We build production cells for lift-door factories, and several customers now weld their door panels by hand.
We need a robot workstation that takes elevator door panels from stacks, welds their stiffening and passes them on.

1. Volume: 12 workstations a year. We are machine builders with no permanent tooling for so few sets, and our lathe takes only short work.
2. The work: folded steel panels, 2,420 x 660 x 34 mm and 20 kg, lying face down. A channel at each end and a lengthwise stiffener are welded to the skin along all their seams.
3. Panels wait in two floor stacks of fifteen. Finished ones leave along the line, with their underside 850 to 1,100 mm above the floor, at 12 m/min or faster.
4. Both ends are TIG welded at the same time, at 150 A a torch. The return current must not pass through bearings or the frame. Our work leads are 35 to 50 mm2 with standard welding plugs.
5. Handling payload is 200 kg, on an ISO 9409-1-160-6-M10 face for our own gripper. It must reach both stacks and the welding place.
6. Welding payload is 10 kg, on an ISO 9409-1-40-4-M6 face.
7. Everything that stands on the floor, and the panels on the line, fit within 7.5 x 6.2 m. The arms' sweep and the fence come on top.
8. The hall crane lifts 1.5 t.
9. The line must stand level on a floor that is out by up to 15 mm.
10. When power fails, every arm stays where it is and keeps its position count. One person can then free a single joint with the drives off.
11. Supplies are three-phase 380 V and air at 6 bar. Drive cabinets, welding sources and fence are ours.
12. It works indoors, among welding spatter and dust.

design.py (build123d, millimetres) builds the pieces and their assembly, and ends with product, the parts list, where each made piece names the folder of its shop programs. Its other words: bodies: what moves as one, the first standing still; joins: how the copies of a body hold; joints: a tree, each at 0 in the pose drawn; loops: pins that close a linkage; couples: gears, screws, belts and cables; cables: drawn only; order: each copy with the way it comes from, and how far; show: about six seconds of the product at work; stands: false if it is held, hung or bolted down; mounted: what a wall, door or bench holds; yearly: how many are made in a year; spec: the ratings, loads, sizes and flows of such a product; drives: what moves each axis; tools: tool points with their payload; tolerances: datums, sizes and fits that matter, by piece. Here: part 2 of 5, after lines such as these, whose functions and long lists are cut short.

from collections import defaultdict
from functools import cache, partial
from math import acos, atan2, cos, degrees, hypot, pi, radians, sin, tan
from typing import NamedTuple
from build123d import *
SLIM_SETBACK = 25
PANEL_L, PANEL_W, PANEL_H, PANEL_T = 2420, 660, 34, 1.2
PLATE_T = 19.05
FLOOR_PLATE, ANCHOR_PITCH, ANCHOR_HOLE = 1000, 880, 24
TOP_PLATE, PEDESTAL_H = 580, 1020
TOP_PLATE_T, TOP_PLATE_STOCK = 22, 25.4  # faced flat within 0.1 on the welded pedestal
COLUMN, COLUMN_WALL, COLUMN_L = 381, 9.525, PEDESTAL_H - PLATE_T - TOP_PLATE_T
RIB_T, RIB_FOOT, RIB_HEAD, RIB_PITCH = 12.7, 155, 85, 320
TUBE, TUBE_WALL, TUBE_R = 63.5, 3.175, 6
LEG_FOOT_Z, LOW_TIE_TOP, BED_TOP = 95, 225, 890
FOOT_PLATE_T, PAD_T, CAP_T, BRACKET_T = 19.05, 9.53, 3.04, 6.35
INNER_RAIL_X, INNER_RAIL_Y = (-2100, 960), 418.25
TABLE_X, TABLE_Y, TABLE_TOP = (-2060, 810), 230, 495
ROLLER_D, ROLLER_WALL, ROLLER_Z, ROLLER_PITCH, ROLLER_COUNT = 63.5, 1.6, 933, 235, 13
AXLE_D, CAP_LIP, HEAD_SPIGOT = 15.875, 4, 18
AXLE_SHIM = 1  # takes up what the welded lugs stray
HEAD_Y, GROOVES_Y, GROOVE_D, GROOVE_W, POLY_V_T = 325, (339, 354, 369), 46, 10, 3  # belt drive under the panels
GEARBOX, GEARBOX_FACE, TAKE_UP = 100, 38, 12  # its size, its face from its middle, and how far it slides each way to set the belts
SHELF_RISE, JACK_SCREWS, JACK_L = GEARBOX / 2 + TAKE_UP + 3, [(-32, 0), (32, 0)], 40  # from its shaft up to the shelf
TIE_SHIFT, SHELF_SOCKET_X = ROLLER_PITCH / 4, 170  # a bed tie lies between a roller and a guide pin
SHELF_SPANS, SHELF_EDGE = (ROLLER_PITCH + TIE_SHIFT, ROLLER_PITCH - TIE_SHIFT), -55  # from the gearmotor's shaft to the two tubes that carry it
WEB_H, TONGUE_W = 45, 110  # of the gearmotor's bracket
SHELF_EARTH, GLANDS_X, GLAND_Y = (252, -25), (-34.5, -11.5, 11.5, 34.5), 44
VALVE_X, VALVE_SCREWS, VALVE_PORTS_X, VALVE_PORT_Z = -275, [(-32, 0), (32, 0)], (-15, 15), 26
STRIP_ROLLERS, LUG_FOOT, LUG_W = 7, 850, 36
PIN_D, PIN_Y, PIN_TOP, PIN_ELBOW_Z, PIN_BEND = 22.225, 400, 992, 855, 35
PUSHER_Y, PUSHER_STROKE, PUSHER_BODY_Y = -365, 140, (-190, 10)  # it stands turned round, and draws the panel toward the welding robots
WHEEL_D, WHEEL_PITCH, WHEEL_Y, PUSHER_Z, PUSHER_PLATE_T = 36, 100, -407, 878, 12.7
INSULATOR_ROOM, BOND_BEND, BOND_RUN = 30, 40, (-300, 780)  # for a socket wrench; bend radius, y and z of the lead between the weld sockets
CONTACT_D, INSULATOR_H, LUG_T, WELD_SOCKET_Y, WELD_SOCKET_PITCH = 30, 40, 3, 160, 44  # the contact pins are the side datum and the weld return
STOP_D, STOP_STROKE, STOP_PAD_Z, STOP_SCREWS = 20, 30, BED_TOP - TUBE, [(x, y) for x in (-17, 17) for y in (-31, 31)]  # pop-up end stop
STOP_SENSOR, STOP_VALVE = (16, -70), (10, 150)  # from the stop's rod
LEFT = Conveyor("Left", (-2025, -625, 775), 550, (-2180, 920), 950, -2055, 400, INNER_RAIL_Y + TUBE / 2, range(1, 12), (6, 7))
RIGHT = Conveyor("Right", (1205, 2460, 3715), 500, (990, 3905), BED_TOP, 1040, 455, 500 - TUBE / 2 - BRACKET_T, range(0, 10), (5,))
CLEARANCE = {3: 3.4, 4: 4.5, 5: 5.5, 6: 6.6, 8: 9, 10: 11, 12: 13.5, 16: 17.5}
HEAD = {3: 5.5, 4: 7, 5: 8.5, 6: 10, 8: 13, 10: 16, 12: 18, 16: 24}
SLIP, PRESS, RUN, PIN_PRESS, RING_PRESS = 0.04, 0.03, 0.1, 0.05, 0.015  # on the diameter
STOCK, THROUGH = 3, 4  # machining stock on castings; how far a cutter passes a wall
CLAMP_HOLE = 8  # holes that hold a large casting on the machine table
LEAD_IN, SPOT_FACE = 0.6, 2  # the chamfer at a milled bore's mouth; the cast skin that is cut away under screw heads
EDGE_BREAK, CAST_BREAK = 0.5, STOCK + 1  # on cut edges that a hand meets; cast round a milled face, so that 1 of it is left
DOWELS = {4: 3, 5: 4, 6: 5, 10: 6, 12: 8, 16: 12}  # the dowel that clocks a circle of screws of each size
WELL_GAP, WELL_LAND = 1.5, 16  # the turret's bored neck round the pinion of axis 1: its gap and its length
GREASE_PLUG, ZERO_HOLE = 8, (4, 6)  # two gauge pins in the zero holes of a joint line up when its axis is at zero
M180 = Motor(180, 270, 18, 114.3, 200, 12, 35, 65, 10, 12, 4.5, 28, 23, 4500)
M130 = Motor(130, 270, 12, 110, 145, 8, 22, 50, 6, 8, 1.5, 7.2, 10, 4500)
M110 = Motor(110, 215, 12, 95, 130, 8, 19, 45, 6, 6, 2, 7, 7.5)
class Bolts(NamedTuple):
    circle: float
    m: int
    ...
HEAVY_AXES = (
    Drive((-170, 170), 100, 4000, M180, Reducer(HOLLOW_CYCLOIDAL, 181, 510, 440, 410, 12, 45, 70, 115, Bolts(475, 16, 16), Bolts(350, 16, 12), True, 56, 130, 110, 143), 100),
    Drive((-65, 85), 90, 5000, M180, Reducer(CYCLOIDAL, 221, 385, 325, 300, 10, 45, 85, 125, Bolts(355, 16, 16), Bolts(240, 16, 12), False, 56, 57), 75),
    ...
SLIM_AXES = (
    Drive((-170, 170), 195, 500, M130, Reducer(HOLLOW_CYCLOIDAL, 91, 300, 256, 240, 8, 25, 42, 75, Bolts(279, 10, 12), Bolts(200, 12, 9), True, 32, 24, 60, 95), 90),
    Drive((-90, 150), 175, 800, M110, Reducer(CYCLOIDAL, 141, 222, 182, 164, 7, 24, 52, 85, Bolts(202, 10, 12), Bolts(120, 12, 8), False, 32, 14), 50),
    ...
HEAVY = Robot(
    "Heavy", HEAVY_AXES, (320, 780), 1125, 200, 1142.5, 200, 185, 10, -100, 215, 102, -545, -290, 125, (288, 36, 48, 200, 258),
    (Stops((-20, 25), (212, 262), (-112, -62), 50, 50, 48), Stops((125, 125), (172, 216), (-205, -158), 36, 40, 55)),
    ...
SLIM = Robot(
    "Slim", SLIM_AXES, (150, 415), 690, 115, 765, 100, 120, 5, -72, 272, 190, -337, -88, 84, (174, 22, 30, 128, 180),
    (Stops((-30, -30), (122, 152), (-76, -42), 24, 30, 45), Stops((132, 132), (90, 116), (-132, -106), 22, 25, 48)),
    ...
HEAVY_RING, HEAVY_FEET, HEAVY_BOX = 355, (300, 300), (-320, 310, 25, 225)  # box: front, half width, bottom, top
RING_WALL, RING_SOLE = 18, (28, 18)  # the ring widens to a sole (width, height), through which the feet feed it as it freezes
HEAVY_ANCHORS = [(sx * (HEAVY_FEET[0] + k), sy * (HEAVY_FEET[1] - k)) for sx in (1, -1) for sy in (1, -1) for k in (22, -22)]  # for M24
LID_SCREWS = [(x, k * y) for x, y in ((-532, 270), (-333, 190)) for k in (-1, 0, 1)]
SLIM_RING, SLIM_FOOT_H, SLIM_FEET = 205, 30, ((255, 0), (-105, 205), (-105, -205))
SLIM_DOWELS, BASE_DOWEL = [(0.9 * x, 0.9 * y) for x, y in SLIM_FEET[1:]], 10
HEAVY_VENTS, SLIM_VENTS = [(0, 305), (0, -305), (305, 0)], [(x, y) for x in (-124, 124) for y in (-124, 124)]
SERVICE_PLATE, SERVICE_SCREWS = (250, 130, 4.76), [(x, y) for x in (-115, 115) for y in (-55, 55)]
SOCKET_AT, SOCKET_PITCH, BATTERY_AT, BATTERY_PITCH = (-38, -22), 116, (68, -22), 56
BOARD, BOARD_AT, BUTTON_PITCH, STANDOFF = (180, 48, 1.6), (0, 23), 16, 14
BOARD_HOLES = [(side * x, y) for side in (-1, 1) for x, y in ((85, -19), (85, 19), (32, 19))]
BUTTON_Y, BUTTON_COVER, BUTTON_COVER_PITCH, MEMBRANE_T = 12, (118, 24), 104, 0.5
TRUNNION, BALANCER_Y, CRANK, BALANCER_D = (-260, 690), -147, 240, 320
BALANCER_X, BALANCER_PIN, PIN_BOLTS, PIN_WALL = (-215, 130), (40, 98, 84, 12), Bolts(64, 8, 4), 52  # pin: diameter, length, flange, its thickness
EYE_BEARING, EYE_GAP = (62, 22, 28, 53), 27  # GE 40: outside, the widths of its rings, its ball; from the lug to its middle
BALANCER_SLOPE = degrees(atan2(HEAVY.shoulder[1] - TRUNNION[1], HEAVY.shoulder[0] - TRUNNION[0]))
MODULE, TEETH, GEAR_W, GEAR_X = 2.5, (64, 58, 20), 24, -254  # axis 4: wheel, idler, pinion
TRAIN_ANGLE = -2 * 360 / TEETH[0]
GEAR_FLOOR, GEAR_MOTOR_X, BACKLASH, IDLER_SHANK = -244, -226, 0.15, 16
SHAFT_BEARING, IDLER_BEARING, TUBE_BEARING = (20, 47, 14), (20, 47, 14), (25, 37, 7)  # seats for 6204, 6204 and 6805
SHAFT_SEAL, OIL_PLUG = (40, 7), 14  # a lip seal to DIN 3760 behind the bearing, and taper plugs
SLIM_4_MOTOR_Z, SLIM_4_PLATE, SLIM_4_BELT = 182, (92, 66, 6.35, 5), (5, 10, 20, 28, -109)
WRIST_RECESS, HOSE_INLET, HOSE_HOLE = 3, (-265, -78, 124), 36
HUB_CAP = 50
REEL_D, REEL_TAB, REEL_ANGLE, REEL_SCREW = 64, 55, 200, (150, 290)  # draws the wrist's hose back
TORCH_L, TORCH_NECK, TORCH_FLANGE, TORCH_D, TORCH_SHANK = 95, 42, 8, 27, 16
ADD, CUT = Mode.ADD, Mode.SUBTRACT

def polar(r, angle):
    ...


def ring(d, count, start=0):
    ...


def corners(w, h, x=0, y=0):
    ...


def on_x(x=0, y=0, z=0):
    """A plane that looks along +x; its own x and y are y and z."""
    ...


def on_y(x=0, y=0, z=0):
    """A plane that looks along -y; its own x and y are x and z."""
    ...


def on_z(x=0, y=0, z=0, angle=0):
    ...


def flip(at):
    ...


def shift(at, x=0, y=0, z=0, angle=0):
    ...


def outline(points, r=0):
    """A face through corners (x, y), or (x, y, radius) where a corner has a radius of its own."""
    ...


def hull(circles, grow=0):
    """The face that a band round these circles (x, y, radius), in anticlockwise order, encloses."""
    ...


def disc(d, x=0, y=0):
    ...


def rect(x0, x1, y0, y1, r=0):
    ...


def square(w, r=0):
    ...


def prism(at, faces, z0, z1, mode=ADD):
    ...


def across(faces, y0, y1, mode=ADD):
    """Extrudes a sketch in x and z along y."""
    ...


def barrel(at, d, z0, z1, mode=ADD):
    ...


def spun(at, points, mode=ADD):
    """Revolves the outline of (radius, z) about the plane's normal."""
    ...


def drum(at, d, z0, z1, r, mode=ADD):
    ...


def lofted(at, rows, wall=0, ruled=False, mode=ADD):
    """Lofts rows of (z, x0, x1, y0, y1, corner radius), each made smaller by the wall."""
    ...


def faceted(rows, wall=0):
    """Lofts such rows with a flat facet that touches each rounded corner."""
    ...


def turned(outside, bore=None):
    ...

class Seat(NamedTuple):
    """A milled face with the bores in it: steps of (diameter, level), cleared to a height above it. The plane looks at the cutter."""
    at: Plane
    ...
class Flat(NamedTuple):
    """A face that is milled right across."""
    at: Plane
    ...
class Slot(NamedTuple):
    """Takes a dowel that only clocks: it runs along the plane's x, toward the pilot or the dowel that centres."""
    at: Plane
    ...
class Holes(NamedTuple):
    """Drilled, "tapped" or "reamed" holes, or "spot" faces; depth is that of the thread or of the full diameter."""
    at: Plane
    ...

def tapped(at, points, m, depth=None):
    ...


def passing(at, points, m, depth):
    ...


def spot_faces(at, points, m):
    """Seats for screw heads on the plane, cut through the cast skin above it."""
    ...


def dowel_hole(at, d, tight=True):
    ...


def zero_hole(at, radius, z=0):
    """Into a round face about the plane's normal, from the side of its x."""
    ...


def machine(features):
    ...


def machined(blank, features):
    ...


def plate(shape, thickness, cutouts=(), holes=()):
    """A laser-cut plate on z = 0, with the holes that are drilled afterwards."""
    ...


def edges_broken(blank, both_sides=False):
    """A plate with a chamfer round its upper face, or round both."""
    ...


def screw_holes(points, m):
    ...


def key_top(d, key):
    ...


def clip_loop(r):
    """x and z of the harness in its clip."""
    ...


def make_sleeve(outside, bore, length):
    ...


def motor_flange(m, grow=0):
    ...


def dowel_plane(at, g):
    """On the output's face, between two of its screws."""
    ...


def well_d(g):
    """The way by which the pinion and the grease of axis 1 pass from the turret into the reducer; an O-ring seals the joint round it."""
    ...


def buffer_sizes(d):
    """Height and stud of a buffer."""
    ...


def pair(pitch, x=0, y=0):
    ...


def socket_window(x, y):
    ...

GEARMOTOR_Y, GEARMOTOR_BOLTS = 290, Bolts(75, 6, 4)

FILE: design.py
GEARMOTOR_THREADS = tapped(flip(on_y(0, GEARBOX_FACE)), GEARMOTOR_BOLTS.points, GEARMOTOR_BOLTS.m)


def make_gearmotor_case():
    """A worm gearbox, its output along y, with its motor along -x."""
    with BuildPart() as case:
        prism(on_y(), square(GEARBOX, 10), -GEARBOX_FACE, GEARBOX_FACE)
        barrel(on_x(z=-12), 70, -70, -45)
        drum(on_x(z=-22), 124, -270, -70, 10)
        prism(on_x(z=-22), rect(-95, -55, -35, 35, 4), -170, -95)
        barrel(on_y(), 18 + RUN, -GEARBOX_FACE, 30, CUT)
        barrel(on_y(), 60 + RUN, -15, 15, CUT)
        machine([GEARMOTOR_THREADS])
    return case.part


def make_gearmotor_shaft():
    end = GROOVES_Y[2] - GEARMOTOR_Y + 8
    with BuildPart() as shaft:
        barrel(on_y(), 18, -end, 30 - RUN)
        barrel(on_y(), 60, RUN - 15, 15 - RUN)
        prism(on_y(), rect(0, key_top(18, 6), -3, 3), 2 - end, 30 - end)
    return shaft.part


CYLINDER_H, CYLINDER_SCREWS, YOKE_SCREWS = 44, corners(84, 30, 0, sum(PUSHER_BODY_Y) / 2), pair(40, 0, PUSHER_Y + 8)


def make_pusher_cylinder():
    """A guided cylinder that lies on z = 0, its rods toward -y."""
    y0, y1 = PUSHER_BODY_Y
    with BuildPart() as cylinder:
        prism(on_y(), rect(-50, 50, 0, CYLINDER_H, 3), -y1, -y0)
        prism(on_y(z=CYLINDER_H / 2), [disc(12 + RUN, x) for x in (-28, 0, 28)], 6 - y1, -y0, CUT)
        barrel(on_y(z=CYLINDER_H / 2), 32 + RUN, -y0 - 32 - PUSHER_STROKE, -y0 - 20, CUT)
        prism(Plane.XY, screw_holes(CYLINDER_SCREWS, 6), 0, CYLINDER_H, CUT)
    return cylinder.part


def make_pusher_rods():
    y0 = PUSHER_BODY_Y[0]
    with BuildPart() as rods:
        prism(on_y(), rect(-38, 38, 3, CYLINDER_H, 2), -PUSHER_Y - 18, -PUSHER_Y + 2)
        prism(on_y(z=CYLINDER_H / 2), [disc(12, x) for x in (-28, 0, 28)], -y0 - 32, -PUSHER_Y - 18)
        barrel(on_y(z=CYLINDER_H / 2), 32, -y0 - 32, -y0 - 20)
        machine([tapped(on_z(z=CYLINDER_H), YOKE_SCREWS, 6)])
    return rods.part


STOP_BODY_H, STOP_ROD_TOP = 112, ROLLER_Z + ROLLER_D / 2 - 5 - STOP_PAD_Z


def make_stop_cylinder():
    """A stopper cylinder that stands on its flange; its long bush takes the side load."""
    with BuildPart() as cylinder:
        prism(Plane.XY, rect(-24, 24, -38, 38, 4), 0, 12)
        prism(Plane.XY, square(46, 5), 12, STOP_BODY_H)
        barrel(Plane.XY, STOP_D + RUN, 20, STOP_BODY_H, CUT)
        barrel(Plane.XY, 32 + RUN, 20, 32 + STOP_STROKE, CUT)
        prism(Plane.XY, screw_holes(STOP_SCREWS, 6), 0, 12, CUT)
    return cylinder.part


def make_stop_rod():
    return turned_piece([[(32, 20, 32), (STOP_D, 32, STOP_ROD_TOP)]])


INSULATOR_THREAD = tapped(on_z(z=INSULATOR_H), [(0, 0)], 10, 18)


def make_insulator():
    with BuildPart() as insulator:
        turned([(10, -12, 0), (32, 0, INSULATOR_H)])
        prism(Plane.XY, outline(ring(41.6, 6)), 12, INSULATOR_H - 12)
        machine([INSULATOR_THREAD])
    return insulator.part


def make_cable_lug():
    """Its barrel looks along y."""
    with BuildPart() as lug:
        prism(Plane.XY, hull(((0, 0, 13), (0, 20, 6))), 0, LUG_T)
        across(disc(13, 0, 7), 19, 42)
        barrel(Plane.XY, 10.5, 0, LUG_T, CUT)
    return lug.part


def make_weld_socket():
    """Its flange lies on z = 0, its mouth looks down, and its terminal stands on top."""
    with BuildPart() as socket:
        turned([(25, -34, 24), (20, 24, 52)])
        prism(Plane.XY, rect(-28, 28, -17, 17, 8), 0, 5)
        barrel(Plane.XY, 13, -34, -6, CUT)
        prism(Plane.XY, screw_holes(pair(WELD_SOCKET_PITCH), 4), 0, 5, CUT)
    return socket.part


def make_track_roller():
    with BuildPart() as wheel:
        spun(Plane.XY, [(0, -12), (5, -12), (5, 0), (9, 0), (9, 24), (WHEEL_D / 2, 24, 1.5), (WHEEL_D / 2, 50, 1.5), (0, 50)])
    return wheel.part


def make_torch():
    """Insulated shank and barrel, gas nozzle and tungsten electrode. One hose brings current and argon to its nipple."""
    with BuildPart() as torch:
        turned([(TORCH_SHANK - RUN, TORCH_FLANGE + 4, TORCH_NECK), (TORCH_D, TORCH_NECK, TORCH_L - 17)])
        spun(on_z(z=TORCH_L), [(0, -17), (11.5, -17), (6, -4), (0, -4)])
        barrel(Plane.XY, 9.5, TORCH_L - 16, TORCH_L, CUT)
        barrel(Plane.XY, 2.4, TORCH_L - 16, TORCH_L)
        barrel(on_y(z=TORCH_NECK + 10), 10, 0, TORCH_D / 2 + 6)
    return torch.part


def make_photo_switch():
    with BuildPart() as switch:
        turned([(18, -14, 0), (24, 0, 6), (18, 6, 40)])
    return switch.part


def make_door_panel():
    """The work: a folded skin with a hat stiffener and two end channels, face down; its folds are sharp."""
    t, w, h, end = PANEL_T, PANEL_W / 2, PANEL_H, PANEL_L / 2
    skin = [(w, 0), (w, h), (w - 25, h), (w - 25, h - t), (w - t, h - t), (w - t, t)]
    hat = [(50, t), (50, 2 * t), (28, 2 * t), (28, 26)]
    channel = [(end, t), (end, h - t), (end - 30, h - t), (end - 30, 2 * t), (end - 70, 2 * t), (end - 70, t), (end - 30 + t, t), (end - 30 + t, h - 2 * t), (end - t, h - 2 * t), (end - t, t)]
    with BuildPart() as panel:
        prism(on_x(), outline(skin + [(-y, z) for y, z in skin[::-1]]), -end, end)
        prism(on_x(), outline(hat + [(-y, z) for y, z in hat[::-1]] + [(t - 28, t), (t - 28, 26 - t), (28 - t, 26 - t), (28 - t, t)]), 40 - end, end - 130)
        prism(on_y(), [outline([(side * x, z) for x, z in channel]) for side in (1, -1)], t - w, w - t)
    return panel.part


# ================================================================ Pedestals
def anchor_holes():
    return [disc(ANCHOR_HOLE, x * ANCHOR_PITCH / 2, y * ANCHOR_PITCH / 2) for x in (-1, 0, 1) for y in (-1, 0, 1) if x or y]


def floor_plate_holes():
    """Inside the column: they hold the plate on the router's table."""
    return [clamp_holes(on_z(z=PLATE_T), corners(RIB_PITCH, RIB_PITCH), PLATE_T + 3)]


def make_floor_plate():
    return edges_broken(plate(square(FLOOR_PLATE, 40), PLATE_T, anchor_holes(), floor_plate_holes()))


def top_plate_holes():
    return [tapped(on_z(z=TOP_PLATE_T), [(x - SLIM_SETBACK, y) for x, y in SLIM_FEET], 16, TOP_PLATE_T + 4)]


def top_plate_dowel_holes():
    return [dowel_hole(on_z(x - SLIM_SETBACK, y, TOP_PLATE_T), BASE_DOWEL) for x, y in SLIM_DOWELS]


def top_plate_blank(thickness):
    return plate(square(TOP_PLATE, 20), thickness, [disc(60)])  # the middle hole vents the column


def make_top_plate():
    return machined(edges_broken(top_plate_blank(TOP_PLATE_T), both_sides=True), top_plate_holes() + top_plate_dowel_holes())


def box_tube(length, size=TUBE, wall=TUBE_WALL, r=TUBE_R):
    with BuildPart() as tube:
        prism(Plane.XY, square(size, r), 0, length)
        prism(Plane.XY, square(size - 2 * wall, r - wall), 0, length, CUT)
    return tube.part


def make_column():
    return box_tube(COLUMN_L, COLUMN, COLUMN_WALL, 2 * COLUMN_WALL)


def rib_blank():
    return plate(outline([(0, 0), (RIB_FOOT, 0), (RIB_HEAD, COLUMN_L), (0, COLUMN_L)]), RIB_T)


def make_rib():
    """Its sloping side stands free; the other three are welded."""
    with BuildPart() as rib:
        add(rib_blank())
        chamfer(rib.faces().sort_by(Axis.X)[-1].edges().filter_by(Plane.XY), EDGE_BREAK)
    return rib.part


# ================================================================ Conveyors
def make_rail(c):
    return box_tube(c.rail_x[1] - c.rail_x[0] - 2 * CAP_T)


def make_leg(c):
    return box_tube(c.rail_top - TUBE - LEG_FOOT_Z)


def make_long_tie(c):
    return box_tube(c.legs_x[1] - c.legs_x[0] - TUBE)


def make_cross_tie(c):
    return box_tube(2 * c.legs_y - TUBE)


def make_inner_rail():
    return box_tube(INNER_RAIL_X[1] - INNER_RAIL_X[0])


def make_rail_bracket():
    """Reaches from a leg under the inner rail."""
    return box_tube(LEFT.legs_y - INNER_RAIL_Y)


def make_bed_tie():
    """Between the inner rails, under the panel."""
    return box_tube(2 * INNER_RAIL_Y - TUBE)


def make_table_rail():
    return box_tube(TABLE_X[1] - TABLE_X[0])


def make_table_post():
    return box_tube(TABLE_TOP - TUBE - LOW_TIE_TOP)


def make_table_tie():
    return box_tube(2 * TABLE_Y - TUBE)


def make_rail_cap():
    return plate(square(TUBE - 2, TUBE_R), CAP_T)


def foot_plate_holes():
    return [tapped(on_z(z=FOOT_PLATE_T), [(0, 0)], 16, FOOT_PLATE_T + 4)]


def make_foot_plate():
    return plate(square(TUBE - 2, TUBE_R), FOOT_PLATE_T, holes=foot_plate_holes())


def make_axle_lug():
    """Carries a roller's axle."""
    return plate(outline([(-LUG_W / 2, LUG_FOOT - ROLLER_Z, 2), (LUG_W / 2, LUG_FOOT - ROLLER_Z, 2), (LUG_W / 2, LUG_W / 2), (-LUG_W / 2, LUG_W / 2)], LUG_W / 2 - 1), BRACKET_T, screw_holes([(0, 0)], 8))


def axle_strip_blank():
    ends = (STRIP_ROLLERS - 1) * ROLLER_PITCH / 2
    return plate(rect(-ends - 22, ends + 22, LUG_FOOT + 15 - ROLLER_Z, 28, 3), BRACKET_T, screw_holes([(k * ROLLER_PITCH - ends, 0) for k in range(STRIP_ROLLERS)], 8))


def make_axle_strip():
    return edges_broken(axle_strip_blank(), both_sides=True)


def roller_tube_length(c, belted):
    return c.roller_y - CAP_LIP + (HEAD_Y if belted else c.roller_y - CAP_LIP)


def make_roller_tube(c, belted):
    return make_sleeve(ROLLER_D, ROLLER_D - 2 * ROLLER_WALL, roller_tube_length(c, belted))


def axle_holes(c):
    return [tapped(at, [(0, 0)], 8) for at in (on_z(z=c.axle_y - AXLE_SHIM), flip(on_z(z=-c.axle_y)))]


def make_roller_axle(c):
    with BuildPart() as axle:
        barrel(Plane.XY, AXLE_D, -c.axle_y, c.axle_y - AXLE_SHIM)
        machine(axle_holes(c))
    return axle.part


def make_guide_pin():
    with BuildPart() as pin:
        barrel(Plane.XY, PIN_D, 0, PIN_TOP - BED_TOP)
    return pin.part


PIN_REACH, PIN_RISE = RIGHT.legs_y - TUBE / 2 - PIN_Y, PIN_TOP - PIN_ELBOW_Z


def make_bent_guide_pin():
    """Its elbow reaches the rail."""
    with BuildPart() as pin:
        with BuildLine() as path:
            FilletPolyline((0, 0, PIN_RISE), (0, 0, 0), (0, PIN_REACH, 0), radius=PIN_BEND)
        sweep(disc(PIN_D).moved(Pos(0, 0, PIN_RISE)), path.wire())
    return pin.part


def gearmotor_shelf_holes():
    top = on_z(z=BRACKET_T)
    return [tapped(top, pair(SOCKET_PITCH, SHELF_SOCKET_X), 4, BRACKET_T + 2), tapped(top, [SHELF_EARTH], 5, BRACKET_T + 2), tapped(top, JACK_SCREWS, 8, BRACKET_T + 3)]


def gearmotor_shelf_blank():
    """Makes an angle with the bracket, and carries the jack screws and the conveyor's socket. Its origin is over the gearmotor's shaft."""
    end = SHELF_SPANS[0] + 25
    return plate(rect(-end, end, SHELF_EDGE, GEARBOX_FACE, 6), BRACKET_T, holes=gearmotor_shelf_holes())


def make_gearmotor_shelf():
    return edges_broken(gearmotor_shelf_blank(), both_sides=True)


def make_gearmotor_bracket():
    """A web from tube to tube, with a slotted tongue for the gearbox's face. Its origin is on the gearmotor's shaft."""
    def slot(x, z, d):
        return hull(((x, z - TAKE_UP, d / 2), (x, z + TAKE_UP, d / 2)))

    x0, x1, half, top = TUBE / 2 - SHELF_SPANS[0], SHELF_SPANS[1] - TUBE / 2, TONGUE_W / 2, SHELF_RISE + WEB_H
    edge = [(x0, top), (x0, SHELF_RISE), (-half, SHELF_RISE, 10), (-half, -half, 10), (half, -half, 10), (half, SHELF_RISE, 10), (x1, SHELF_RISE), (x1, top)]
    return plate(outline(edge), PAD_T, [slot(0, 0, 26), *(slot(x, z, GEARMOTOR_BOLTS.m + 1) for x, z in GEARMOTOR_BOLTS.points)])


def make_shelf_bearer():
    """Reaches from the right conveyor's rear rail over the shelf."""
    return box_tube(RIGHT.legs_y - TUBE / 2 - GEARMOTOR_Y - SHELF_EDGE)


def valve_pad_holes():
    return [tapped(on_z(z=PAD_T), VALVE_SCREWS, 5, PAD_T + 2)]


def make_valve_pad():
    return plate(rect(-42, 42, -22, 22, 4), PAD_T, holes=valve_pad_holes())


def pusher_bar_holes():
    return [tapped(on_z(z=PAD_T), CYLINDER_SCREWS, 6, PAD_T + 2)]


def make_pusher_bar():
    """Spans the gap between the inner rails, and narrows between the two drive belts."""
    end = INNER_RAIL_Y - TUBE / 2
    side = [(20, -end), (20, PUSHER_BODY_Y[0] - 45), (55, PUSHER_BODY_Y[0] - 10), (55, end)]
    return plate(outline(side + [(-x, y) for x, y in side[::-1]]), PAD_T, holes=pusher_bar_holes())


def wheel_plate_holes():
    return [tapped(on_z(z=PUSHER_PLATE_T), pair(WHEEL_PITCH, 0, WHEEL_Y), 10, PUSHER_PLATE_T + 3)]


def make_wheel_plate():
    """Carries two guide wheels on the near axle strip. The notch between them has room for a contact pin."""
    side = [(65, -LEFT.axle_y, 0), (65, WHEEL_Y + 15, 8), (INSULATOR_ROOM, WHEEL_Y + 15, 8), (INSULATOR_ROOM, -PIN_Y - INSULATOR_ROOM, 8)]
    return plate(outline(side + [(-x, y, r) for x, y, r in side[::-1]]), PUSHER_PLATE_T, holes=wheel_plate_holes())

def contact_pad_holes():
    top = on_z(z=PUSHER_PLATE_T)
    return [tapped(top, [(0, 0)], 10, PUSHER_PLATE_T + 3), tapped(top, [(0, y) for y, _ in pair(WELD_SOCKET_PITCH, WELD_SOCKET_Y)], 4, PUSHER_PLATE_T + 2)]


def make_contact_pad():
    """Carries a contact pin on its insulator, and the socket for a weld source's work lead."""
    return plate(rect(-22, 22, -28, WELD_SOCKET_Y + 34, 6), PUSHER_PLATE_T, [disc(26, 0, WELD_SOCKET_Y)], contact_pad_holes())


CONTACT_GRIP = 32
CONTACT_STEPS = [(CONTACT_D, 0, 46)], [(CLEARANCE[10], 0, CONTACT_GRIP), (HEAD[10] + 2, CONTACT_GRIP, 46)]


def make_contact_pin():
    """Nickel-plated copper; it is turned on its screw to bring a fresh side to the panel."""
    return turned_piece(CONTACT_STEPS)


def stop_pad_holes():
    top = on_z(z=PAD_T)
    return [tapped(top, STOP_SCREWS, 6, PAD_T + 2), tapped(top, [STOP_SENSOR], 18, PAD_T + 2), tapped(top, [(STOP_VALVE[0] + x, STOP_VALVE[1] + y) for x, y in VALVE_SCREWS], 5, PAD_T + 2)]


def make_stop_pad():
    return plate(rect(-36, 155, STOP_SENSOR[1] - 24, STOP_VALVE[1] + 26, 6), PAD_T, holes=stop_pad_holes())


def switch_tab_holes():
    return [tapped(on_z(z=BRACKET_T), [(0, TIE_SHIFT)], 18, BRACKET_T + 2)]


def make_switch_tab():
    """Holds the photoelectric switch under the panel, in an M18 x 1 thread."""
    return plate(rect(-22, 22, -25, TIE_SHIFT + 24, 6), BRACKET_T, holes=switch_tab_holes())


def pusher_plate_holes():
    return [*wheel_plate_holes(), passing(on_z(z=PUSHER_PLATE_T), YOKE_SCREWS, 6, PUSHER_PLATE_T)]


def make_pusher_plate():
    """Its two ears reach round a guide pin."""
    side = [(18, PUSHER_Y - 14), (30, WHEEL_Y - 15), (65, WHEEL_Y - 15), (65, PUSHER_Y + 24)]
    return plate(outline(side + [(-x, y) for x, y in side[::-1]], 8), PUSHER_PLATE_T, holes=pusher_plate_holes())


# ================================================================ What both sizes of robot share
@cache
def mounts(r):
    """For each axis, the reducer's plane in the link that holds its case and in the link that its output turns."""
    w = r.wrist
    fifth = on_y(0, w.half - WRIST_RECESS + r.axes[4].gear.length)
    return ((on_z(z=r.deck), on_z(z=r.deck, angle=r.motor_angle)),
            (shift(on_y(r.shoulder[0], r.shoulder_y, r.shoulder[1]), angle=180), on_y(0, r.shoulder_y)),
            (shift(on_y(0, r.elbow_y), angle=180), on_y(0, r.elbow_y, r.arm)),
            (on_x(r.nose, 0, r.rise), on_x(r.nose)), (fifth, fifth), (shift(on_x(w.mount), angle=180), shift(on_x(w.mount), angle=90 - pin_angle(r))))


def train(k):
    """y and z of the wheel, the idler and the pinion of the heavy robot's fourth axis."""
    y, z = polar(MODULE / 2 * sum(TEETH[i] + TEETH[i + 1] for i in range(k)), TRAIN_ANGLE)
    return y, z + HEAVY.rise


@cache
def motor_planes(r):
    """Each motor's flange, looking along its shaft, in the link that carries it."""
    first, w = r.axes[0], r.wrist
    upright = flip(on_z(*polar(first.gear.offset, r.motor_angle), r.deck + first.gear.length + first.wall, 90 * round(r.motor_angle / 90) + 180))
    fourth = shift(flip(on_x(GEAR_MOTOR_X, *train(2))), angle=90) if r is HEAVY else flip(on_x(r.rear, 0, SLIM_4_MOTOR_Z))
    coaxial = [mounts(r)[k][0].offset(-r.axes[k].wall) for k in (1, 2, 5)]
    return upright, coaxial[0], coaxial[1], fourth, shift(flip(on_y(w.motor_x, w.sides[1])), angle=180), coaxial[2]


def motor_screws(m):
    return ring(m.circle, 4, 45)


def motor_face(m):
    """The diameter that takes in the motor's pad."""
    return round(2 * max(hypot(v.X, v.Y) for v in motor_flange(m, 1).vertices())) + 2


def motor_pad(at, m, depth):
    loft([motor_flange(m, grow).moved(at.offset(z).location) for z, grow in ((-STOCK, 1 - CAST_BREAK), (CAST_BREAK - STOCK, 1), (depth, 1))], ruled=True)


def motor_seat(at, m, clear=2 * STOCK, thread=None):
    return [Seat(flip(at), ((motor_face(m), 0), (m.pilot, -6)), clear), tapped(flip(at), motor_screws(m), m.screw, thread)]


def case_seat(at, g, margin=8):
    return [Seat(at, ((g.d + margin, 0), (g.pilot, -g.spigot - 2))), tapped(at, g.case.points, g.case.m)]


def skirt_level(g):
    """Where a link's skirt begins, just clear of the case's screws."""
    return g.flange + 1.5 * g.case.m


def skirt_core(at, g):
    barrel(at, g.pilot + 8, 0, g.length - 8, CUT)


def tapered_skirt_core(at, g):
    """It narrows round the output's hub, so that the skirt is fed through a full root."""
    wide, narrow, floor = g.pilot / 2 + 4, g.hub / 2 + 3, g.length - 8
    spun(at, [(0, 0), (wide, 0), (wide, floor - (wide - narrow)), (narrow, floor), (0, floor)], CUT)


def hub_seat(at, g, recess=8):
    face = flip(at.offset(g.length))
    return [Seat(face.offset(recess), ((g.hub, -recess),)), dowel_hole(flip(dowel_plane(at, g)), DOWELS[g.out.m])] + ([tapped(face, g.out.points, g.out.m)] if g.through else [])


def skirt_face(at, g, d):
    return Seat(flip(at.offset(skirt_level(g))), ((d + 2, 0),))


def radial(x, z, angle):
    """A plane about a level axis: its x points out at the angle from up toward forward, its y on round, its z along +y."""
    return Plane((x, 0, z), (sin(radians(angle)), 0, cos(radians(angle))), (0, 1, 0))


ZERO_ANGLES = (75, 68, 180)  # where the zero holes of axes 1 to 3 lie
GREASE_WALLS = {HEAVY: ((138, 54), (114, 48)), SLIM: ((76, 34), (51, 30))}  # axes 2 and 3: radius of the ports, and the wall that they pass


def grease_ports(r, k):
    """Axis 1 is filled through its motor's well and drains at its case; axes 2 and 3 have inlet and outlet on either side of the motor."""
    m = OIL_PLUG if r is HEAVY else GREASE_PLUG
    if k == 0:
        motor = r.axes[0].motor
        return [tapped(seen(motor_planes(r)[0].location, flip(on_x(-motor.frame / 2 - 1, 0, 26))), [(0, 0)], m, (motor.frame - motor.pilot) / 2 + 10)]
    radius, wall = GREASE_WALLS[r][k - 1]
    return [tapped(flip(mounts(r)[k][0].offset(-wall)), pair(2 * radius), m, wall - r.axes[k].gear.spigot + 2)]


def stop_faces(r, k):
    """The planes of the lug at the two stops of axis 2 or 3, each with the side on which its block lies."""
    low, high = r.axes[k].range
    a, b = r.stops[k - 1].lugs
    x, z = r.shoulder if k == 1 else (0, 0)
    angles = (a + low, b + high) if k == 1 else (a - high, b - low)
    return [(radial(x, z, angle + 2 * side), side) for angle, side in zip(angles, (-1, 1))]


def block_face(s):
    return s.width / 2 + buffer_sizes(s.buffer)[0]


def stop_blocks(r, k, wall_r, y0, y1):
    s = r.stops[k - 1]
    for at, side in stop_faces(r, k):
        near, far = sorted((side * block_face(s), side * (block_face(s) + s.width)))
        prism(at, rect(*s.radii, near, far, 3), s.y[0], y1)
        inner, outer, start = s.radii[0] + 2, sum(s.radii) / 2, degrees(atan2(block_face(s) + 4, s.radii[0]))
        section = outline([(wall_r, y0), (inner, y0), (inner, s.y[0] + 4), (outer, s.y[0] + 4), (outer, y1), (wall_r, y1)])
        revolve(section.moved(shift(at, angle=min(side * start, side * s.rib)).location * Plane.XZ.location), Axis(at.origin, at.z_dir), s.rib - start)


def block_end(r, k=0):
    """The flat end of a stop block of axis 3, which stands out furthest on the arm housing."""
    s, (at, side) = r.stops[1], stop_faces(r, 2)[k]
    return flip(shift(at, sum(s.radii) / 2, side * (block_face(s) + s.width / 2), s.y[0]))


def buffer_planes(r, k):
    s = r.stops[k - 1]
    return [Plane(at.from_local_coords((sum(s.radii) / 2, side * block_face(s), sum(s.y) / 2)), at.x_dir, at.y_dir * -side) for at, side in stop_faces(r, k)]


def buffer_holes(r, k):
    return [tapped(at, [(0, 0)], buffer_sizes(r.stops[k - 1].buffer)[1]) for at in buffer_planes(r, k)]


def service_plane(r):
    """The rear face of the base; its x runs across and its y up."""
    return Plane((r.back, 0, r.panel_z), (0, -1, 0), (-1, 0, 0))


def earth_plane(r):
    """Inside the base's rear box, facing its window."""
    return shift(service_plane(r), *((0, 25, r.back - HEAVY_BOX[0] + 10) if r is HEAVY else (80, 2, -128)))


def clamp_holes(at, points, depth):
    return Holes(at, points, CLAMP_HOLE, depth, "clamp")


def stop_pin_depth(r):
    return round(1.7 * r.stop_pin[1])


def stop_pin_steps(r, stock=0):
    """One diameter throughout, so that it has no notch: it bears the drive's peak, and in a crash at full speed it bends and is replaced."""
    _, d, _, low, ear = r.stop_pin
    return [(d + PIN_PRESS + stock, low - ear, stop_pin_depth(r))]


def make_stop_pin(r):
    with BuildPart() as pin:
        turned(stop_pin_steps(r))
    return pin.part


def stop_pin_hole(r):
    radius, d, _, _, ear = r.stop_pin
    at = flip(on_z(radius, 0, ear))
    return Seat(at, ((d, -stop_pin_depth(r)),)) if r is HEAVY else Holes(at, [(0, 0)], d, stop_pin_depth(r), "reamed")


def stop_pin_ear(r):
    radius, d, _, _, ear = r.stop_pin
    prism(Plane.XY, hull(((radius - 1.5 * d, 0, 1.5 * d), (radius, 0, d + 2))), ear, ear + stop_pin_depth(r) + 12)


# ================================================================ Bases
def side_of(at):
    """The upright plane through a level plane's x axis."""
    return Plane(at.location * on_y().location)


def base_ribs(count, points, width):
    for k in range(count):
        prism(side_of(on_z(angle=360 * (k + 0.5) / count)), outline(points), -width / 2, width / 2)


def heavy_box(grow=0):
    front, half, _, _ = HEAVY_BOX
    side = [(front + grow, half - 95 + grow / 2), (front - 90 + grow / 2, half + grow), (HEAVY.back - grow, half + grow)]
    return outline(side + [(x, -y) for x, y in side[::-1]], 14 + grow)


@cache
def heavy_base_casting():
    (front, _, bottom, top), (sole, rise) = HEAVY_BOX, RING_SOLE
    deck = HEAVY.deck + STOCK
    with BuildPart() as base:
        spun(Plane.XY, [(0, -STOCK), (HEAVY_RING, -STOCK), (HEAVY_RING, 112, 10), (330, 120), (272, 146, 20), (272, deck), (0, deck)])
        base_ribs(28, [(262, 125), (334, 112), (334, 134, 6), (280, 176, 6), (262, 176)], 24)
        for angle in (45, 135, 225, 315):
            foot = on_z(angle=angle)
            reach = hypot(*HEAVY_FEET)
            prism(foot, outline([(310, -95), (reach + 36, -62, 20), (reach + 36, 62, 20), (310, 95)]), -STOCK, 48)
            for side in (-66, 66):
                prism(side_of(shift(foot, 0, side)), outline([(330, 40), (reach - 5, 40), (reach - 5, 52), (345, 108), (330, 108)]), -8, 8)
        prism(Plane.XY, heavy_box(), bottom, top + STOCK)
        prism(Plane.XY, rect(front - 5, -264, -22, 22, 5), 130, top - 3)  # stop lug of axis 1
        prism(on_x(), outline([(-85, 120), (85, 120), (85, 150), (40, 194), (-40, 194), (-85, 150)]), -302, -278)  # and its buttress
        prism(Plane.XY, heavy_box(-10), bottom + 10, top + STOCK, CUT)
        prism(Plane.XY, [disc(22, *p) for p in LID_SCREWS], top - 30, top + STOCK)
        spun(Plane.XY, [(0, -STOCK), (HEAVY_RING - sole, -STOCK), (HEAVY_RING - sole, rise), (HEAVY_RING - RING_WALL, rise + sole - RING_WALL), (HEAVY_RING - RING_WALL, 96, 12),
                        (258, 132, 12), (195, 132), (195, deck), (0, deck)], CUT)
        prism(on_x(), rect(-130, 130, bottom + 10, 106, 6), -400, -270, CUT)
        prism(service_plane(HEAVY), rect(-105, 105, -50, 50, 6), -14, 0, CUT)
        prism(Plane.XY, [disc(24, *p) for p in HEAVY_VENTS], 102, 138)
    return base.part


def heavy_base_machining():
    front, half, bottom, top = HEAVY_BOX
    under = flip(Plane.XY)
    return [Seat(under, ((2 * HEAVY_RING + 4, 0),)), *(Flat(shift(under, angle=a), (305, 465), (-100, 100)) for a in (45, 135, 225, 315)),
            *case_seat(mounts(HEAVY)[0][0], HEAVY_AXES[0].gear), Flat(on_z(z=top), (HEAVY.back - 2, front + 2), (-half - 2, half + 2)),
            Holes(on_z(z=48), HEAVY_ANCHORS, 25, 50), tapped(on_z(z=top), LID_SCREWS, 6), tapped(service_plane(HEAVY), SERVICE_SCREWS, 5, 12), tapped(earth_plane(HEAVY), [(0, 0)], 5),
            clamp_holes(on_z(z=bottom + 10), [(-460, -220), (-460, 220)], 12), clamp_holes(on_z(z=138), HEAVY_VENTS, 37), zero_hole(on_z(angle=ZERO_ANGLES[0]), HEAVY_RING, 85)]


def make_heavy_base():
    return machined(heavy_base_casting(), heavy_base_machining())


def heavy_base_lid_blank():
    return plate(heavy_box(6), BRACKET_T, screw_holes(LID_SCREWS, 6))


def make_heavy_base_lid():
    return edges_broken(heavy_base_lid_blank(), both_sides=True)


@cache
def slim_base_casting():
    deck, back = SLIM.deck + STOCK, SLIM.back
    with BuildPart() as base:
        spun(Plane.XY, [(0, -STOCK), (SLIM_RING, -STOCK), (SLIM_RING, 70, 7), (190, 76), (160, 90, 10), (160, deck), (0, deck)])
        base_ribs(24, [(152, 80), (194, 70), (194, 84, 4), (166, 113, 4), (152, 113)], 11)
        for x, y in SLIM_FEET:
            foot, reach = on_z(angle=degrees(atan2(y, x))), hypot(x, y)
            prism(foot, outline([(180, -58), (reach + 30, -38, 16), (reach + 30, 38, 16), (180, 58)]), -STOCK, SLIM_FOOT_H + SPOT_FACE)
            for side in (-27, 27):
                prism(side_of(shift(foot, 0, side)), outline([(150, 20), (reach + 14, 20), (reach + 14, 34), (reach - 34, 64, 20), (178, 117, 6), (150, 117)]), -6, 6)
        across(outline([(back, 8), (-150, 8), (-150, 104), (-190, 110), (-218, 160, 10), (back, 160)]), -135, 135)
        prism(on_x(), rect(-138, 138, 5, 163, 3), -268, -260)
        prism(Plane.XY, rect(-205, -157, -12, 12, 4), 95, 152)  # stop lug of axis 1
        prism(on_x(), outline([(-48, 100), (48, 100), (24, 124), (-24, 124)]), -186, -166)  # and its buttress
        across(outline([(back + 10, 16), (-130, 16), (-130, 56), (-176, 56), (-204, 100), (-224, 152), (back + 10, 152)], 6), -127, 127, CUT)
        spun(Plane.XY, [(0, -STOCK), (SLIM_RING - 12, -STOCK), (SLIM_RING - 12, 60, 8), (152, 80, 8), (112, 84), (112, deck), (0, deck)], CUT)
        prism(service_plane(SLIM), rect(-105, 105, -50, 50, 6), -14, 0, CUT)
        prism(Plane.XY, [disc(20, *p) for p in SLIM_VENTS], 62, 90)
        barrel(earth_plane(SLIM), 16, -22, 0)
    return base.part


def slim_base_machining():
    under = flip(Plane.XY)
    feet = [Flat(shift(under, angle=-degrees(atan2(y, x))), (175, hypot(x, y) + 33), (-62, 62)) for x, y in SLIM_FEET]
    return [Seat(under, ((2 * SLIM_RING + 4, 0),)), *feet, *case_seat(mounts(SLIM)[0][0], SLIM_AXES[0].gear),
            spot_faces(on_z(z=SLIM_FOOT_H), SLIM_FEET, 16), passing(on_z(z=SLIM_FOOT_H), SLIM_FEET, 16, SLIM_FOOT_H), tapped(service_plane(SLIM), SERVICE_SCREWS, 5, 12), tapped(earth_plane(SLIM), [(0, 0)], 5),
            clamp_holes(on_z(z=90), SLIM_VENTS, 29), zero_hole(on_z(angle=ZERO_ANGLES[0]), SLIM_RING, 50),
            dowel_hole(flip(on_z(*SLIM_DOWELS[0])), BASE_DOWEL, False), Slot(flip(on_z(*SLIM_DOWELS[1], angle=90)), BASE_DOWEL)]


def make_slim_base():
    return machined(slim_base_casting(), slim_base_machining())


def board_holes():
    return [(x + BOARD_AT[0], y + BOARD_AT[1]) for x, y in BOARD_HOLES]


def buttons():
    """The brake release buttons on the board."""
    return [((k - 2.5) * BUTTON_PITCH, BUTTON_Y) for k in range(6)]


def service_plate_holes():
    top = on_z(z=SERVICE_PLATE[2])
    return [tapped(top, pair(SOCKET_PITCH, *SOCKET_AT) + pair(BATTERY_PITCH, *BATTERY_AT) + pair(BUTTON_COVER_PITCH, BOARD_AT[0], BOARD_AT[1] + BUTTON_Y), 4, 7), Holes(top, board_holes(), 4.2, 6)]


def make_service_plate():
    """Closes the base's rear box, and carries its socket, board and battery."""
    w, h, t = SERVICE_PLATE
    windows = [socket_window(*SOCKET_AT)] + [disc(10, u + BOARD_AT[0], v + BOARD_AT[1]) for u, v in buttons()]
    return plate(rect(-w / 2, w / 2, -h / 2, h / 2, 4), t, windows + screw_holes(SERVICE_SCREWS, 5), service_plate_holes())


def button_strip(thickness, windows=()):
    w, h = BUTTON_COVER
    return plate(rect(-w / 2, w / 2, -h / 2, h / 2, 4), thickness, [*windows, *screw_holes(pair(BUTTON_COVER_PITCH), 4)])


def make_button_membrane():
    """Keeps dust and spatter out; the brake release buttons are pressed through it."""
    return button_strip(MEMBRANE_T)


def make_button_cover():
    """Clamps the membrane, and lets only a fingertip at each button."""
    return button_strip(CAP_T, [disc(BUTTON_PITCH - 3, x) for x, _ in buttons()])


def make_brake_board():
    w, h, t = BOARD
    return plate(rect(-w / 2, w / 2, -h / 2, h / 2), t, [disc(3.2, *p) for p in BOARD_HOLES])


# ================================================================ Turrets
WELL_FLOOR = {HEAVY: 50, SLIM: 40}  # over the first reducer: it closes the holes of the output's screws to the grease


def turret_joints(r, cable_way):
    """The cored passages of a turret, and the room for the second reducer."""
    first, second = r.axes[:2]
    skirt_core(mounts(r)[0][1], first.gear)
    barrel(motor_planes(r)[0], first.gear.input_d + 14, -STOCK, first.wall - WELL_LAND, CUT)
    barrel(motor_planes(r)[0], first.motor.pilot - 12, -STOCK, first.wall - WELL_FLOOR[r], CUT)
    barrel(on_z(z=r.deck), cable_way, 0, first.gear.length + first.wall, CUT)
    barrel(mounts(r)[1][0], second.gear.d + 10, STOCK, second.gear.length + 30, CUT)
    barrel(motor_planes(r)[1], second.motor.pilot - 12, -STOCK, second.wall + STOCK, CUT)


def turret_machining(r, d, shoulder_r):
    first, second = r.axes[:2]
    neck = Seat(motor_planes(r)[0].offset(first.wall), ((well_d(first.gear), -WELL_LAND - THROUGH),))
    return [skirt_face(mounts(r)[0][1], first.gear, d), *hub_seat(mounts(r)[0][1], first.gear), neck, *motor_seat(motor_planes(r)[0], first.motor),
            *case_seat(mounts(r)[1][0], second.gear), *motor_seat(motor_planes(r)[1], second.motor, 24), *buffer_holes(r, 1), stop_pin_hole(r), *grease_ports(r, 0), *grease_ports(r, 1),
            zero_hole(on_z(angle=ZERO_ANGLES[0]), d / 2, r.deck + skirt_level(first.gear) + 14), zero_hole(radial(*r.shoulder, ZERO_ANGLES[1]), shoulder_r, r.shoulder_y + 14)]


TRUNNION_R = 61
HARNESS_WAY = 90  # through the heavy turret's deck


def trunnion_planes():
    """The outer faces of the cradle's arms."""
    reach = BALANCER_D / 2 + 17 + PIN_WALL
    return on_y(TRUNNION[0], BALANCER_Y - reach, TRUNNION[1]), flip(on_y(TRUNNION[0], BALANCER_Y + reach, TRUNNION[1]))


def pin_seat(at, face=BALANCER_PIN[2]):
    return [Seat(at, ((face + 4, 0), (BALANCER_PIN[0], -PIN_WALL - THROUGH))), tapped(at, PIN_BOLTS.points, PIN_BOLTS.m)]


HEAVY_TURRET_D, SLIM_TURRET_D, HEAVY_SHOULDER_R, SLIM_SHOULDER_R = 520, 300, 210, 128
HEAVY_PILLAR = ((340, 98, 235, -150, 150, 45), (470, 100, 385, -100, 145, 40), (545, 106, 440, -48, 122, 32), (610, 112, 472, 10, 64, 20), (740, 125, 510, 14, 62, 20))
SLIM_PILLAR = ((222, 34, 128, -62, 104, 24), (280, 38, 205, -34, 88, 22), (322, 40, 238, -8, 70, 18), (400, 36, 266, 8, 42, 12))
RISER_BOSS = (62, 10, 540)
PILLAR_ROOM = (((552, 106, 441, -41, 116, 32), (592, 112, 460, 14, 84, 28)), ((288, 39, 212, -28, 84, 21), (308, 40, 226, 10, 74, 18)))  # the tops of their hollows
FEED_POSTS = ((176, 306, 8, 66, 20), (82, 142, 1, 59, 20))  # the section of a post in each hollow, through which the deck feeds the shoulder as it freezes


def pillar_room(k, floor, middle, wall):
    with BuildPart() as room:
        lofted(Plane.XY, (floor, middle, PILLAR_ROOM[k][0]), wall)
        lofted(Plane.XY, PILLAR_ROOM[k], wall, True)
        prism(Plane.XY, rect(*FEED_POSTS[k]), floor[0], PILLAR_ROOM[k][1][0], CUT)
    return room.part


@cache
def heavy_turret_casting():
    r, (x, z) = HEAVY, TRUNNION
    low, rim = r.deck + skirt_level(r.axes[0].gear) - STOCK, HEAVY_TURRET_D / 2
    shoulder, room = flip(mounts(r)[1][0]), pillar_room(0, (362, 98, 262, -142, 150, 45), HEAVY_PILLAR[1], 24)
    with BuildPart() as turret:
        spun(Plane.XY, [(0, low), (rim - CAST_BREAK, low), (rim, low + CAST_BREAK), (rim, 282), (rim - 6, 286), (rim - 6, 296), (rim, 300), (rim, 330, 8), (rim - 22, 350),
                        (HARNESS_WAY / 2 + CAST_BREAK, 350), (HARNESS_WAY / 2, 350 - CAST_BREAK), (0, 350 - CAST_BREAK)])
        lofted(Plane.XY, HEAVY_PILLAR[:3])
        lofted(Plane.XY, HEAVY_PILLAR[2:], ruled=True)
        prism(Plane.XY, rect(102, 190, 70, 208, 14), 330, 545)  # fork-lift pocket
        barrel(on_x(*RISER_BOSS), 24, 0, 50)
        spun(shoulder, [(0, -STOCK), (HEAVY_SHOULDER_R - CAST_BREAK, -STOCK), (HEAVY_SHOULDER_R, CAST_BREAK - STOCK), (HEAVY_SHOULDER_R, 66, 12), (196, 90, 5), (176, 90, 5), (166, 54, 10), (0, 54)])
        prism(Plane.XY, outline([(-340, 82), (-340, -376), (-170, -376), (20, -230), (20, 82)], 25), 303, 347)
        for at in trunnion_planes():
            across(outline([(x - 75, 320), (x + 85, 320), (x + 55, z), (x - 55, z)]), *sorted(at.offset(level).origin.Y for level in (6 - PIN_WALL, -10)))
            spun(at, [(0, -PIN_WALL), (TRUNNION_R, -PIN_WALL), (TRUNNION_R, STOCK - CAST_BREAK), (TRUNNION_R - CAST_BREAK, STOCK), (0, STOCK)])
        motor_pad(motor_planes(r)[0], M180, 60)
        motor_pad(motor_planes(r)[1], M180, 30)
        stop_pin_ear(r)
        drum(on_z(r.stop_pin[0]), 54, 320, 338, 3)  # boss over the stop pin
        stop_blocks(r, 1, 190, 12, 56)
        add(room, mode=CUT)
        across(hull(((146, 385, 26), (146, 500, 26))), 60, 210, CUT)
        turret_joints(r, HARNESS_WAY)
    return turret.part


def riser_clip_planes():
    """Where the harness is clipped on its way up the turret: behind the pillar, and behind the rear stop block."""
    s, (at, side) = HEAVY.stops[0], stop_faces(HEAVY, 1)[0]
    return [Plane(RISER_BOSS, (0, -1, 0), (-1, 0, 0)), Plane(at.from_local_coords((s.radii[1], side * (block_face(s) + s.width / 2), RISER_BOSS[1])), (0, -1, 0), at.x_dir)]


def heavy_turret_machining():
    return [*turret_machining(HEAVY, HEAVY_TURRET_D, HEAVY_SHOULDER_R), *(tapped(at, [(0, 0)], 6) for at in riser_clip_planes()),
            *(f for at in trunnion_planes() for f in pin_seat(at, 2 * TRUNNION_R)), clamp_holes(on_z(z=347), [(-300, -20), (-130, -300), (-300, -260)], 46)]


def make_heavy_turret():
    return machined(heavy_turret_casting(), heavy_turret_machining())


SLIM_TURRET_EARS = (polar(162, 105), polar(162, -105))  # hold the turret on the mill's table
SLIM_TURRET_CLIP = on_z(-clip_loop(SLIM)[0], -100, 277)  # a post for the harness clip


@cache
def slim_turret_casting():
    r = SLIM
    low, rim = r.deck + skirt_level(r.axes[0].gear) - STOCK, SLIM_TURRET_D / 2
    room = pillar_room(1, (240, 35, 153, -54, 99, 24), SLIM_PILLAR[1], 14)
    with BuildPart() as turret:
        spun(Plane.XY, [(0, low), (rim, low), (rim, 208, 5), (rim - 8, 214), (rim - 8, 230, 6), (0, 230)])
        lofted(Plane.XY, SLIM_PILLAR)
        spun(flip(mounts(r)[1][0]), [(0, -STOCK), (SLIM_SHOULDER_R, -STOCK), (SLIM_SHOULDER_R, 42, 8), (118, 56, 3), (104, 56, 3), (98, 34, 6), (0, 34)])
        motor_pad(motor_planes(r)[0], M130, 82)
        motor_pad(motor_planes(r)[1], M110, 20)
        prism(Plane.XY, [hull(((0.8 * x, 0.8 * y, 22), (x, y, 14))) for x, y in SLIM_TURRET_EARS], 186, 202)
        spun(SLIM_TURRET_CLIP, [(0, -50), (15, -50), (12, 0), (0, 0)])
        stop_pin_ear(r)
        stop_blocks(r, 1, 114, 7, 36)
        add(room, mode=CUT)
        prism(on_x(), rect(5, 55, 248, 288, 14), 20, 70, CUT)
        turret_joints(r, 54)
    return turret.part


def slim_turret_machining():
    return [*turret_machining(SLIM, SLIM_TURRET_D, SLIM_SHOULDER_R), tapped(SLIM_TURRET_CLIP, [(0, 0)], 6), clamp_holes(on_z(z=202), SLIM_TURRET_EARS, 18)]


def make_slim_turret():
    return machined(slim_turret_casting(), slim_turret_machining())


# ================================================================ Lower arms
ARM_ROWS = {
    HEAVY: ((-188, -62, 62, -262, -192, 30), (-130, -142, 142, -304, -184, 46), (0, -185, 185, -350, -182, 56), (190, -170, 170, -384, -196, 60), (420, -152, 152, -387, -212, 60),
            (660, -143, 143, -383, -220, 58), (900, -143, 143, -376, -223, 56), (1125, -160, 160, -362, -221, 54), (1230, -122, 122, -338, -223, 44), (1280, -56, 56, -298, -232, 28)),
    SLIM: ((-100, -36, 36, -166, -102, 16), (-68, -76, 76, -181, -95, 26), (0, -98, 98, -188, -92, 30), (130, -85, 85, -195, -97, 30), (280, -71, 71, -199, -109, 28),
           (430, -65, 65, -202, -124, 27), (565, -66, 66, -203, -137, 26), (690, -76, 76, -203, -141, 24), (740, -57, 57, -198, -143, 20), (766, -26, 26, -186, -147, 14))}
ARM_WALL = {HEAVY: 14, SLIM: 8}
ARM_LAND = (34, 2.5)  # on the slim arm: the margin beside its raised land and its sunk panel, the land's height
ARM_WINDOWS = {HEAVY: ((330, 36, 60), (560, 24, 50), (800, 36, 60)), SLIM: ((200, 22, 30), (500, 22, 30))}  # z, radius, straight length
SLIM_ARM_CLIPS = [on_y(-clip_loop(SLIM)[0], y, z) for y, z in ((-207, 210), (-216, 470))]  # the bosses that carry the harness clips
ARM_SEAMS = (90, 180)  # z of the beads across the heavy arm's front
ARM_PAD, ARM_BOSSES = (150, -292, 675), [(-108, -182, z) for z in (340, 490)]  # on the heavy arm, for a dress pack, the harness and its earth lead
ARM_EARTH = {HEAVY: flip(on_y(*ARM_BOSSES[1])), SLIM: on_y(-19, -205, 300)}  # where each lower arm is earthed


def crank_plane():
    """The outer face of the heavy arm's balancer lug."""
    x, z = polar(-CRANK, BALANCER_SLOPE)
    return on_y(x, BALANCER_Y - EYE_GAP - PIN_WALL, z)


def arm_clip_plane():
    """On the heavy arm's lower boss, from where the harness turns into a window."""
    return shift(flip(on_y(*ARM_BOSSES[0])), angle=90)


def lug_faces(r):
    """The inner face of each stop lug, clear of the skirt."""
    return [shift(radial(0, k * r.arm, angle), sum(s.radii) / 2, 0, s.y[1]) for k, s in enumerate(r.stops) for angle in sorted(set(s.lugs))]


def cup_plane(r, k):
    return on_y(0, r.cups[k][2], k * r.arm)


def cup_boss(r, k):
    return r.cups[k][1] + 6 * r.cup_m


def cup_bolts(r, k):
    return Bolts(r.cups[k][1] + 3 * r.cup_m, r.cup_m, 4)


def arm_land(wall=0):
    """The raised land on a slim arm's inner side, or the hollow behind it."""
    margin, height = ARM_LAND
    lofted(Plane.XY, [(z, x0 + margin + wall / 2, x1 - margin - wall / 2, y1 - wall - 4, y1 - wall + height, 2) for z, x0, x1, y0, y1, _ in ARM_ROWS[SLIM][3:7]])


def arm_room(r):
    """The hollow, which follows the outside at an even wall and runs on to the walls round both hubs."""
    rows, wall = ARM_ROWS[r], ARM_WALL[r]
    rings = [cup_boss(r, k) + 2 * wall for k in (0, 1)]
    with BuildPart() as room:
        if r is HEAVY:
            faceted(rows, wall)
        else:
            lofted(Plane.XY, rows, wall)
            arm_land(wall)
        prism(Plane.XY, square(1000), 0.3 * rings[0], r.arm - 0.3 * rings[1], Mode.INTERSECT)
        across([disc(d, 0, k * r.arm) for k, d in enumerate(rings)], -400, 0, CUT)
    return room.part


def arm_seams():
    with BuildPart() as seams:
        faceted(ARM_ROWS[HEAVY], -2)
        prism(on_x(), [rect(-400, -235, z - 3, z + 3) for z in ARM_SEAMS], 135, 200, Mode.INTERSECT)
    return seams.part

@cache
def lower_arm_casting(r):
    rows, room = ARM_ROWS[r], arm_room(r)
    with BuildPart() as arm:
        if r is HEAVY:
            faceted(rows)
            add(arm_seams())
            add(room, mode=CUT)
            lofted(Plane.XY, [(z, x1 - 5, x1 + 30, (y0 + y1) / 2 - 22, (y0 + y1) / 2 + 22, 8) for z, x0, x1, y0, y1, _ in rows[3:7]], mode=CUT)
            prism(on_x(*ARM_PAD), square(56, 8), -16, 0)
            for boss in ARM_BOSSES:
                barrel(on_y(*boss), 28, 0, 44)
            prism(crank_plane(), hull(((0, 0, 50), (90, 14, 75))), -PIN_WALL, STOCK)
        else:
            lofted(Plane.XY, rows)
            arm_land()
            add(room, mode=CUT)
            lofted(Plane.XY, [(z, x0 + ARM_LAND[0], x1 - ARM_LAND[0], y0 - 30, y0 + 3, 8) for z, x0, x1, y0, y1, _ in rows[3:7]], mode=CUT)
            for boss in (*SLIM_ARM_CLIPS, ARM_EARTH[r]):
                barrel(boss, 20, -24, 0)
        for z, radius, straight in ARM_WINDOWS[r]:
            across(hull(((0, z - straight / 2, radius), (0, z + straight / 2, radius))), (rows[4][3] + rows[4][4]) / 2, rows[2][4] + 1, CUT)
        for k in (0, 1):
            g, at, s = r.axes[k + 1].gear, mounts(r)[k + 1][1], r.stops[k]
            hub_wall, cup, _ = r.cups[k]
            boss = cup_boss(r, k)
            spun(at, [(0, skirt_level(g) - STOCK), (g.d / 2 - 2, skirt_level(g) - STOCK), (g.d / 2 - 2, g.length - 3, 5), (boss / 2 + 6, g.length - 3 + 0.1 * (g.d - boss - 16)),
                      (boss / 2 + 6, g.length + 2 * hub_wall), (0, g.length + 2 * hub_wall)])
            barrel(cup_plane(r, k), boss, r.cups[k][2] - at.origin.Y + g.length + hub_wall, 0)
            barrel(cup_plane(r, k), boss, 0, 100, CUT)
            for angle in set(s.lugs):
                prism(radial(0, k * r.arm, angle), rect(g.pilot / 2 + 8, s.radii[1], -s.width / 2, s.width / 2, 3), *s.y)
            barrel(at, cup, g.length + hub_wall + SPOT_FACE, 400, CUT)
            tapered_skirt_core(at, g)
    return arm.part


def lower_arm_machining(r):
    features = [*pin_seat(crank_plane()), tapped(on_x(*ARM_PAD), corners(34, 34), 6)] if r is HEAVY else []
    features += [tapped(at, [(0, 0)], 6) for at in ([arm_clip_plane()] if r is HEAVY else SLIM_ARM_CLIPS)] + [tapped(ARM_EARTH[r], [(0, 0)], 5)]
    for k in (0, 1):
        g, at, bolts = r.axes[k + 1].gear, mounts(r)[k + 1][1], cup_bolts(r, k)
        features += [skirt_face(at, g, g.d - 4), *hub_seat(at, g), passing(flip(at.offset(g.length)), g.out.points, g.out.m, r.cups[k][0]), tapped(cup_plane(r, k), bolts.points, bolts.m),
                     spot_faces(at.offset(g.length + r.cups[k][0]), g.out.points, g.out.m), zero_hole(radial(0, k * r.arm, ZERO_ANGLES[k + 1]), g.d / 2 - 2, at.origin.Y - skirt_level(g) - 10)]
    return features


def make_lower_arm(r):
    return machined(lower_arm_casting(r), lower_arm_machining(r))


def make_hub_cover(r, k):
    bolts = cup_bolts(r, k)
    return plate(disc(bolts.circle + 2.5 * bolts.m), CAP_T, screw_holes(bolts.points, bolts.m) + [disc(HUB_CAP)] * (r is SLIM))


# ================================================================ Arm housings
def housing_joints(r):
    third, fourth = r.axes[2:4]
    barrel(mounts(r)[2][0], third.gear.d + 20, STOCK, third.gear.length, CUT)
    barrel(motor_planes(r)[2], third.motor.pilot - 12, -STOCK, third.wall + STOCK, CUT)
    barrel(mounts(r)[3][0], fourth.gear.pilot - 10, -60, STOCK, CUT)


def housing_machining(r, elbow_d, nose_r):
    third, fourth = r.axes[2:4]
    return [*case_seat(mounts(r)[2][0], third.gear, 18), *motor_seat(motor_planes(r)[2], third.motor), *case_seat(mounts(r)[3][0], fourth.gear), *buffer_holes(r, 2), *grease_ports(r, 2),
            zero_hole(radial(0, 0, ZERO_ANGLES[2]), elbow_d / 2, r.elbow_y + 14), zero_hole(shift(mounts(r)[3][0], angle=90), nose_r, -20)]


HEAVY_ELBOW_D, HEAVY_NOSE_R, SLIM_ELBOW_D, SLIM_NOSE_R = 336, 128, 172, 75
GEAR_CASE = ((0, HEAVY.rise, 138), (262, 118, 62), (262, 208, 62))
GEAR_CASE_SCREWS = [(y + u, z + v) for (y, z, radius), angles in zip(GEAR_CASE, ((75, 130, 190, 255), (-95, -20), (20, 80))) for u, v in (polar(radius - 10, a) for a in angles)] + [REEL_SCREW, (125, 70)]
OIL_PLUGS, HOSE_GUIDE = ((185, 250), (160, 92)), (225, 178, 252)
ELBOW_WEB = [(GEAR_FLOOR, 200), (GEAR_FLOOR, 70, 40), (-110, -118), (110, -118), (190, 60, 40), (190, 200)]
IDLER_X, HOUSING_D = GEAR_X - (GEAR_W - IDLER_BEARING[2]) / 2, 224
HOUSING_BAND = ((HOUSING_D / 2, 95), (120, 102), (120, 118), (HOUSING_D / 2, 125))  # radius and x
HOUSING_WALL, IDLER_BOSS = 13, (46, -215)  # the wall runs on evenly under the band; diameter and x of the boss's end
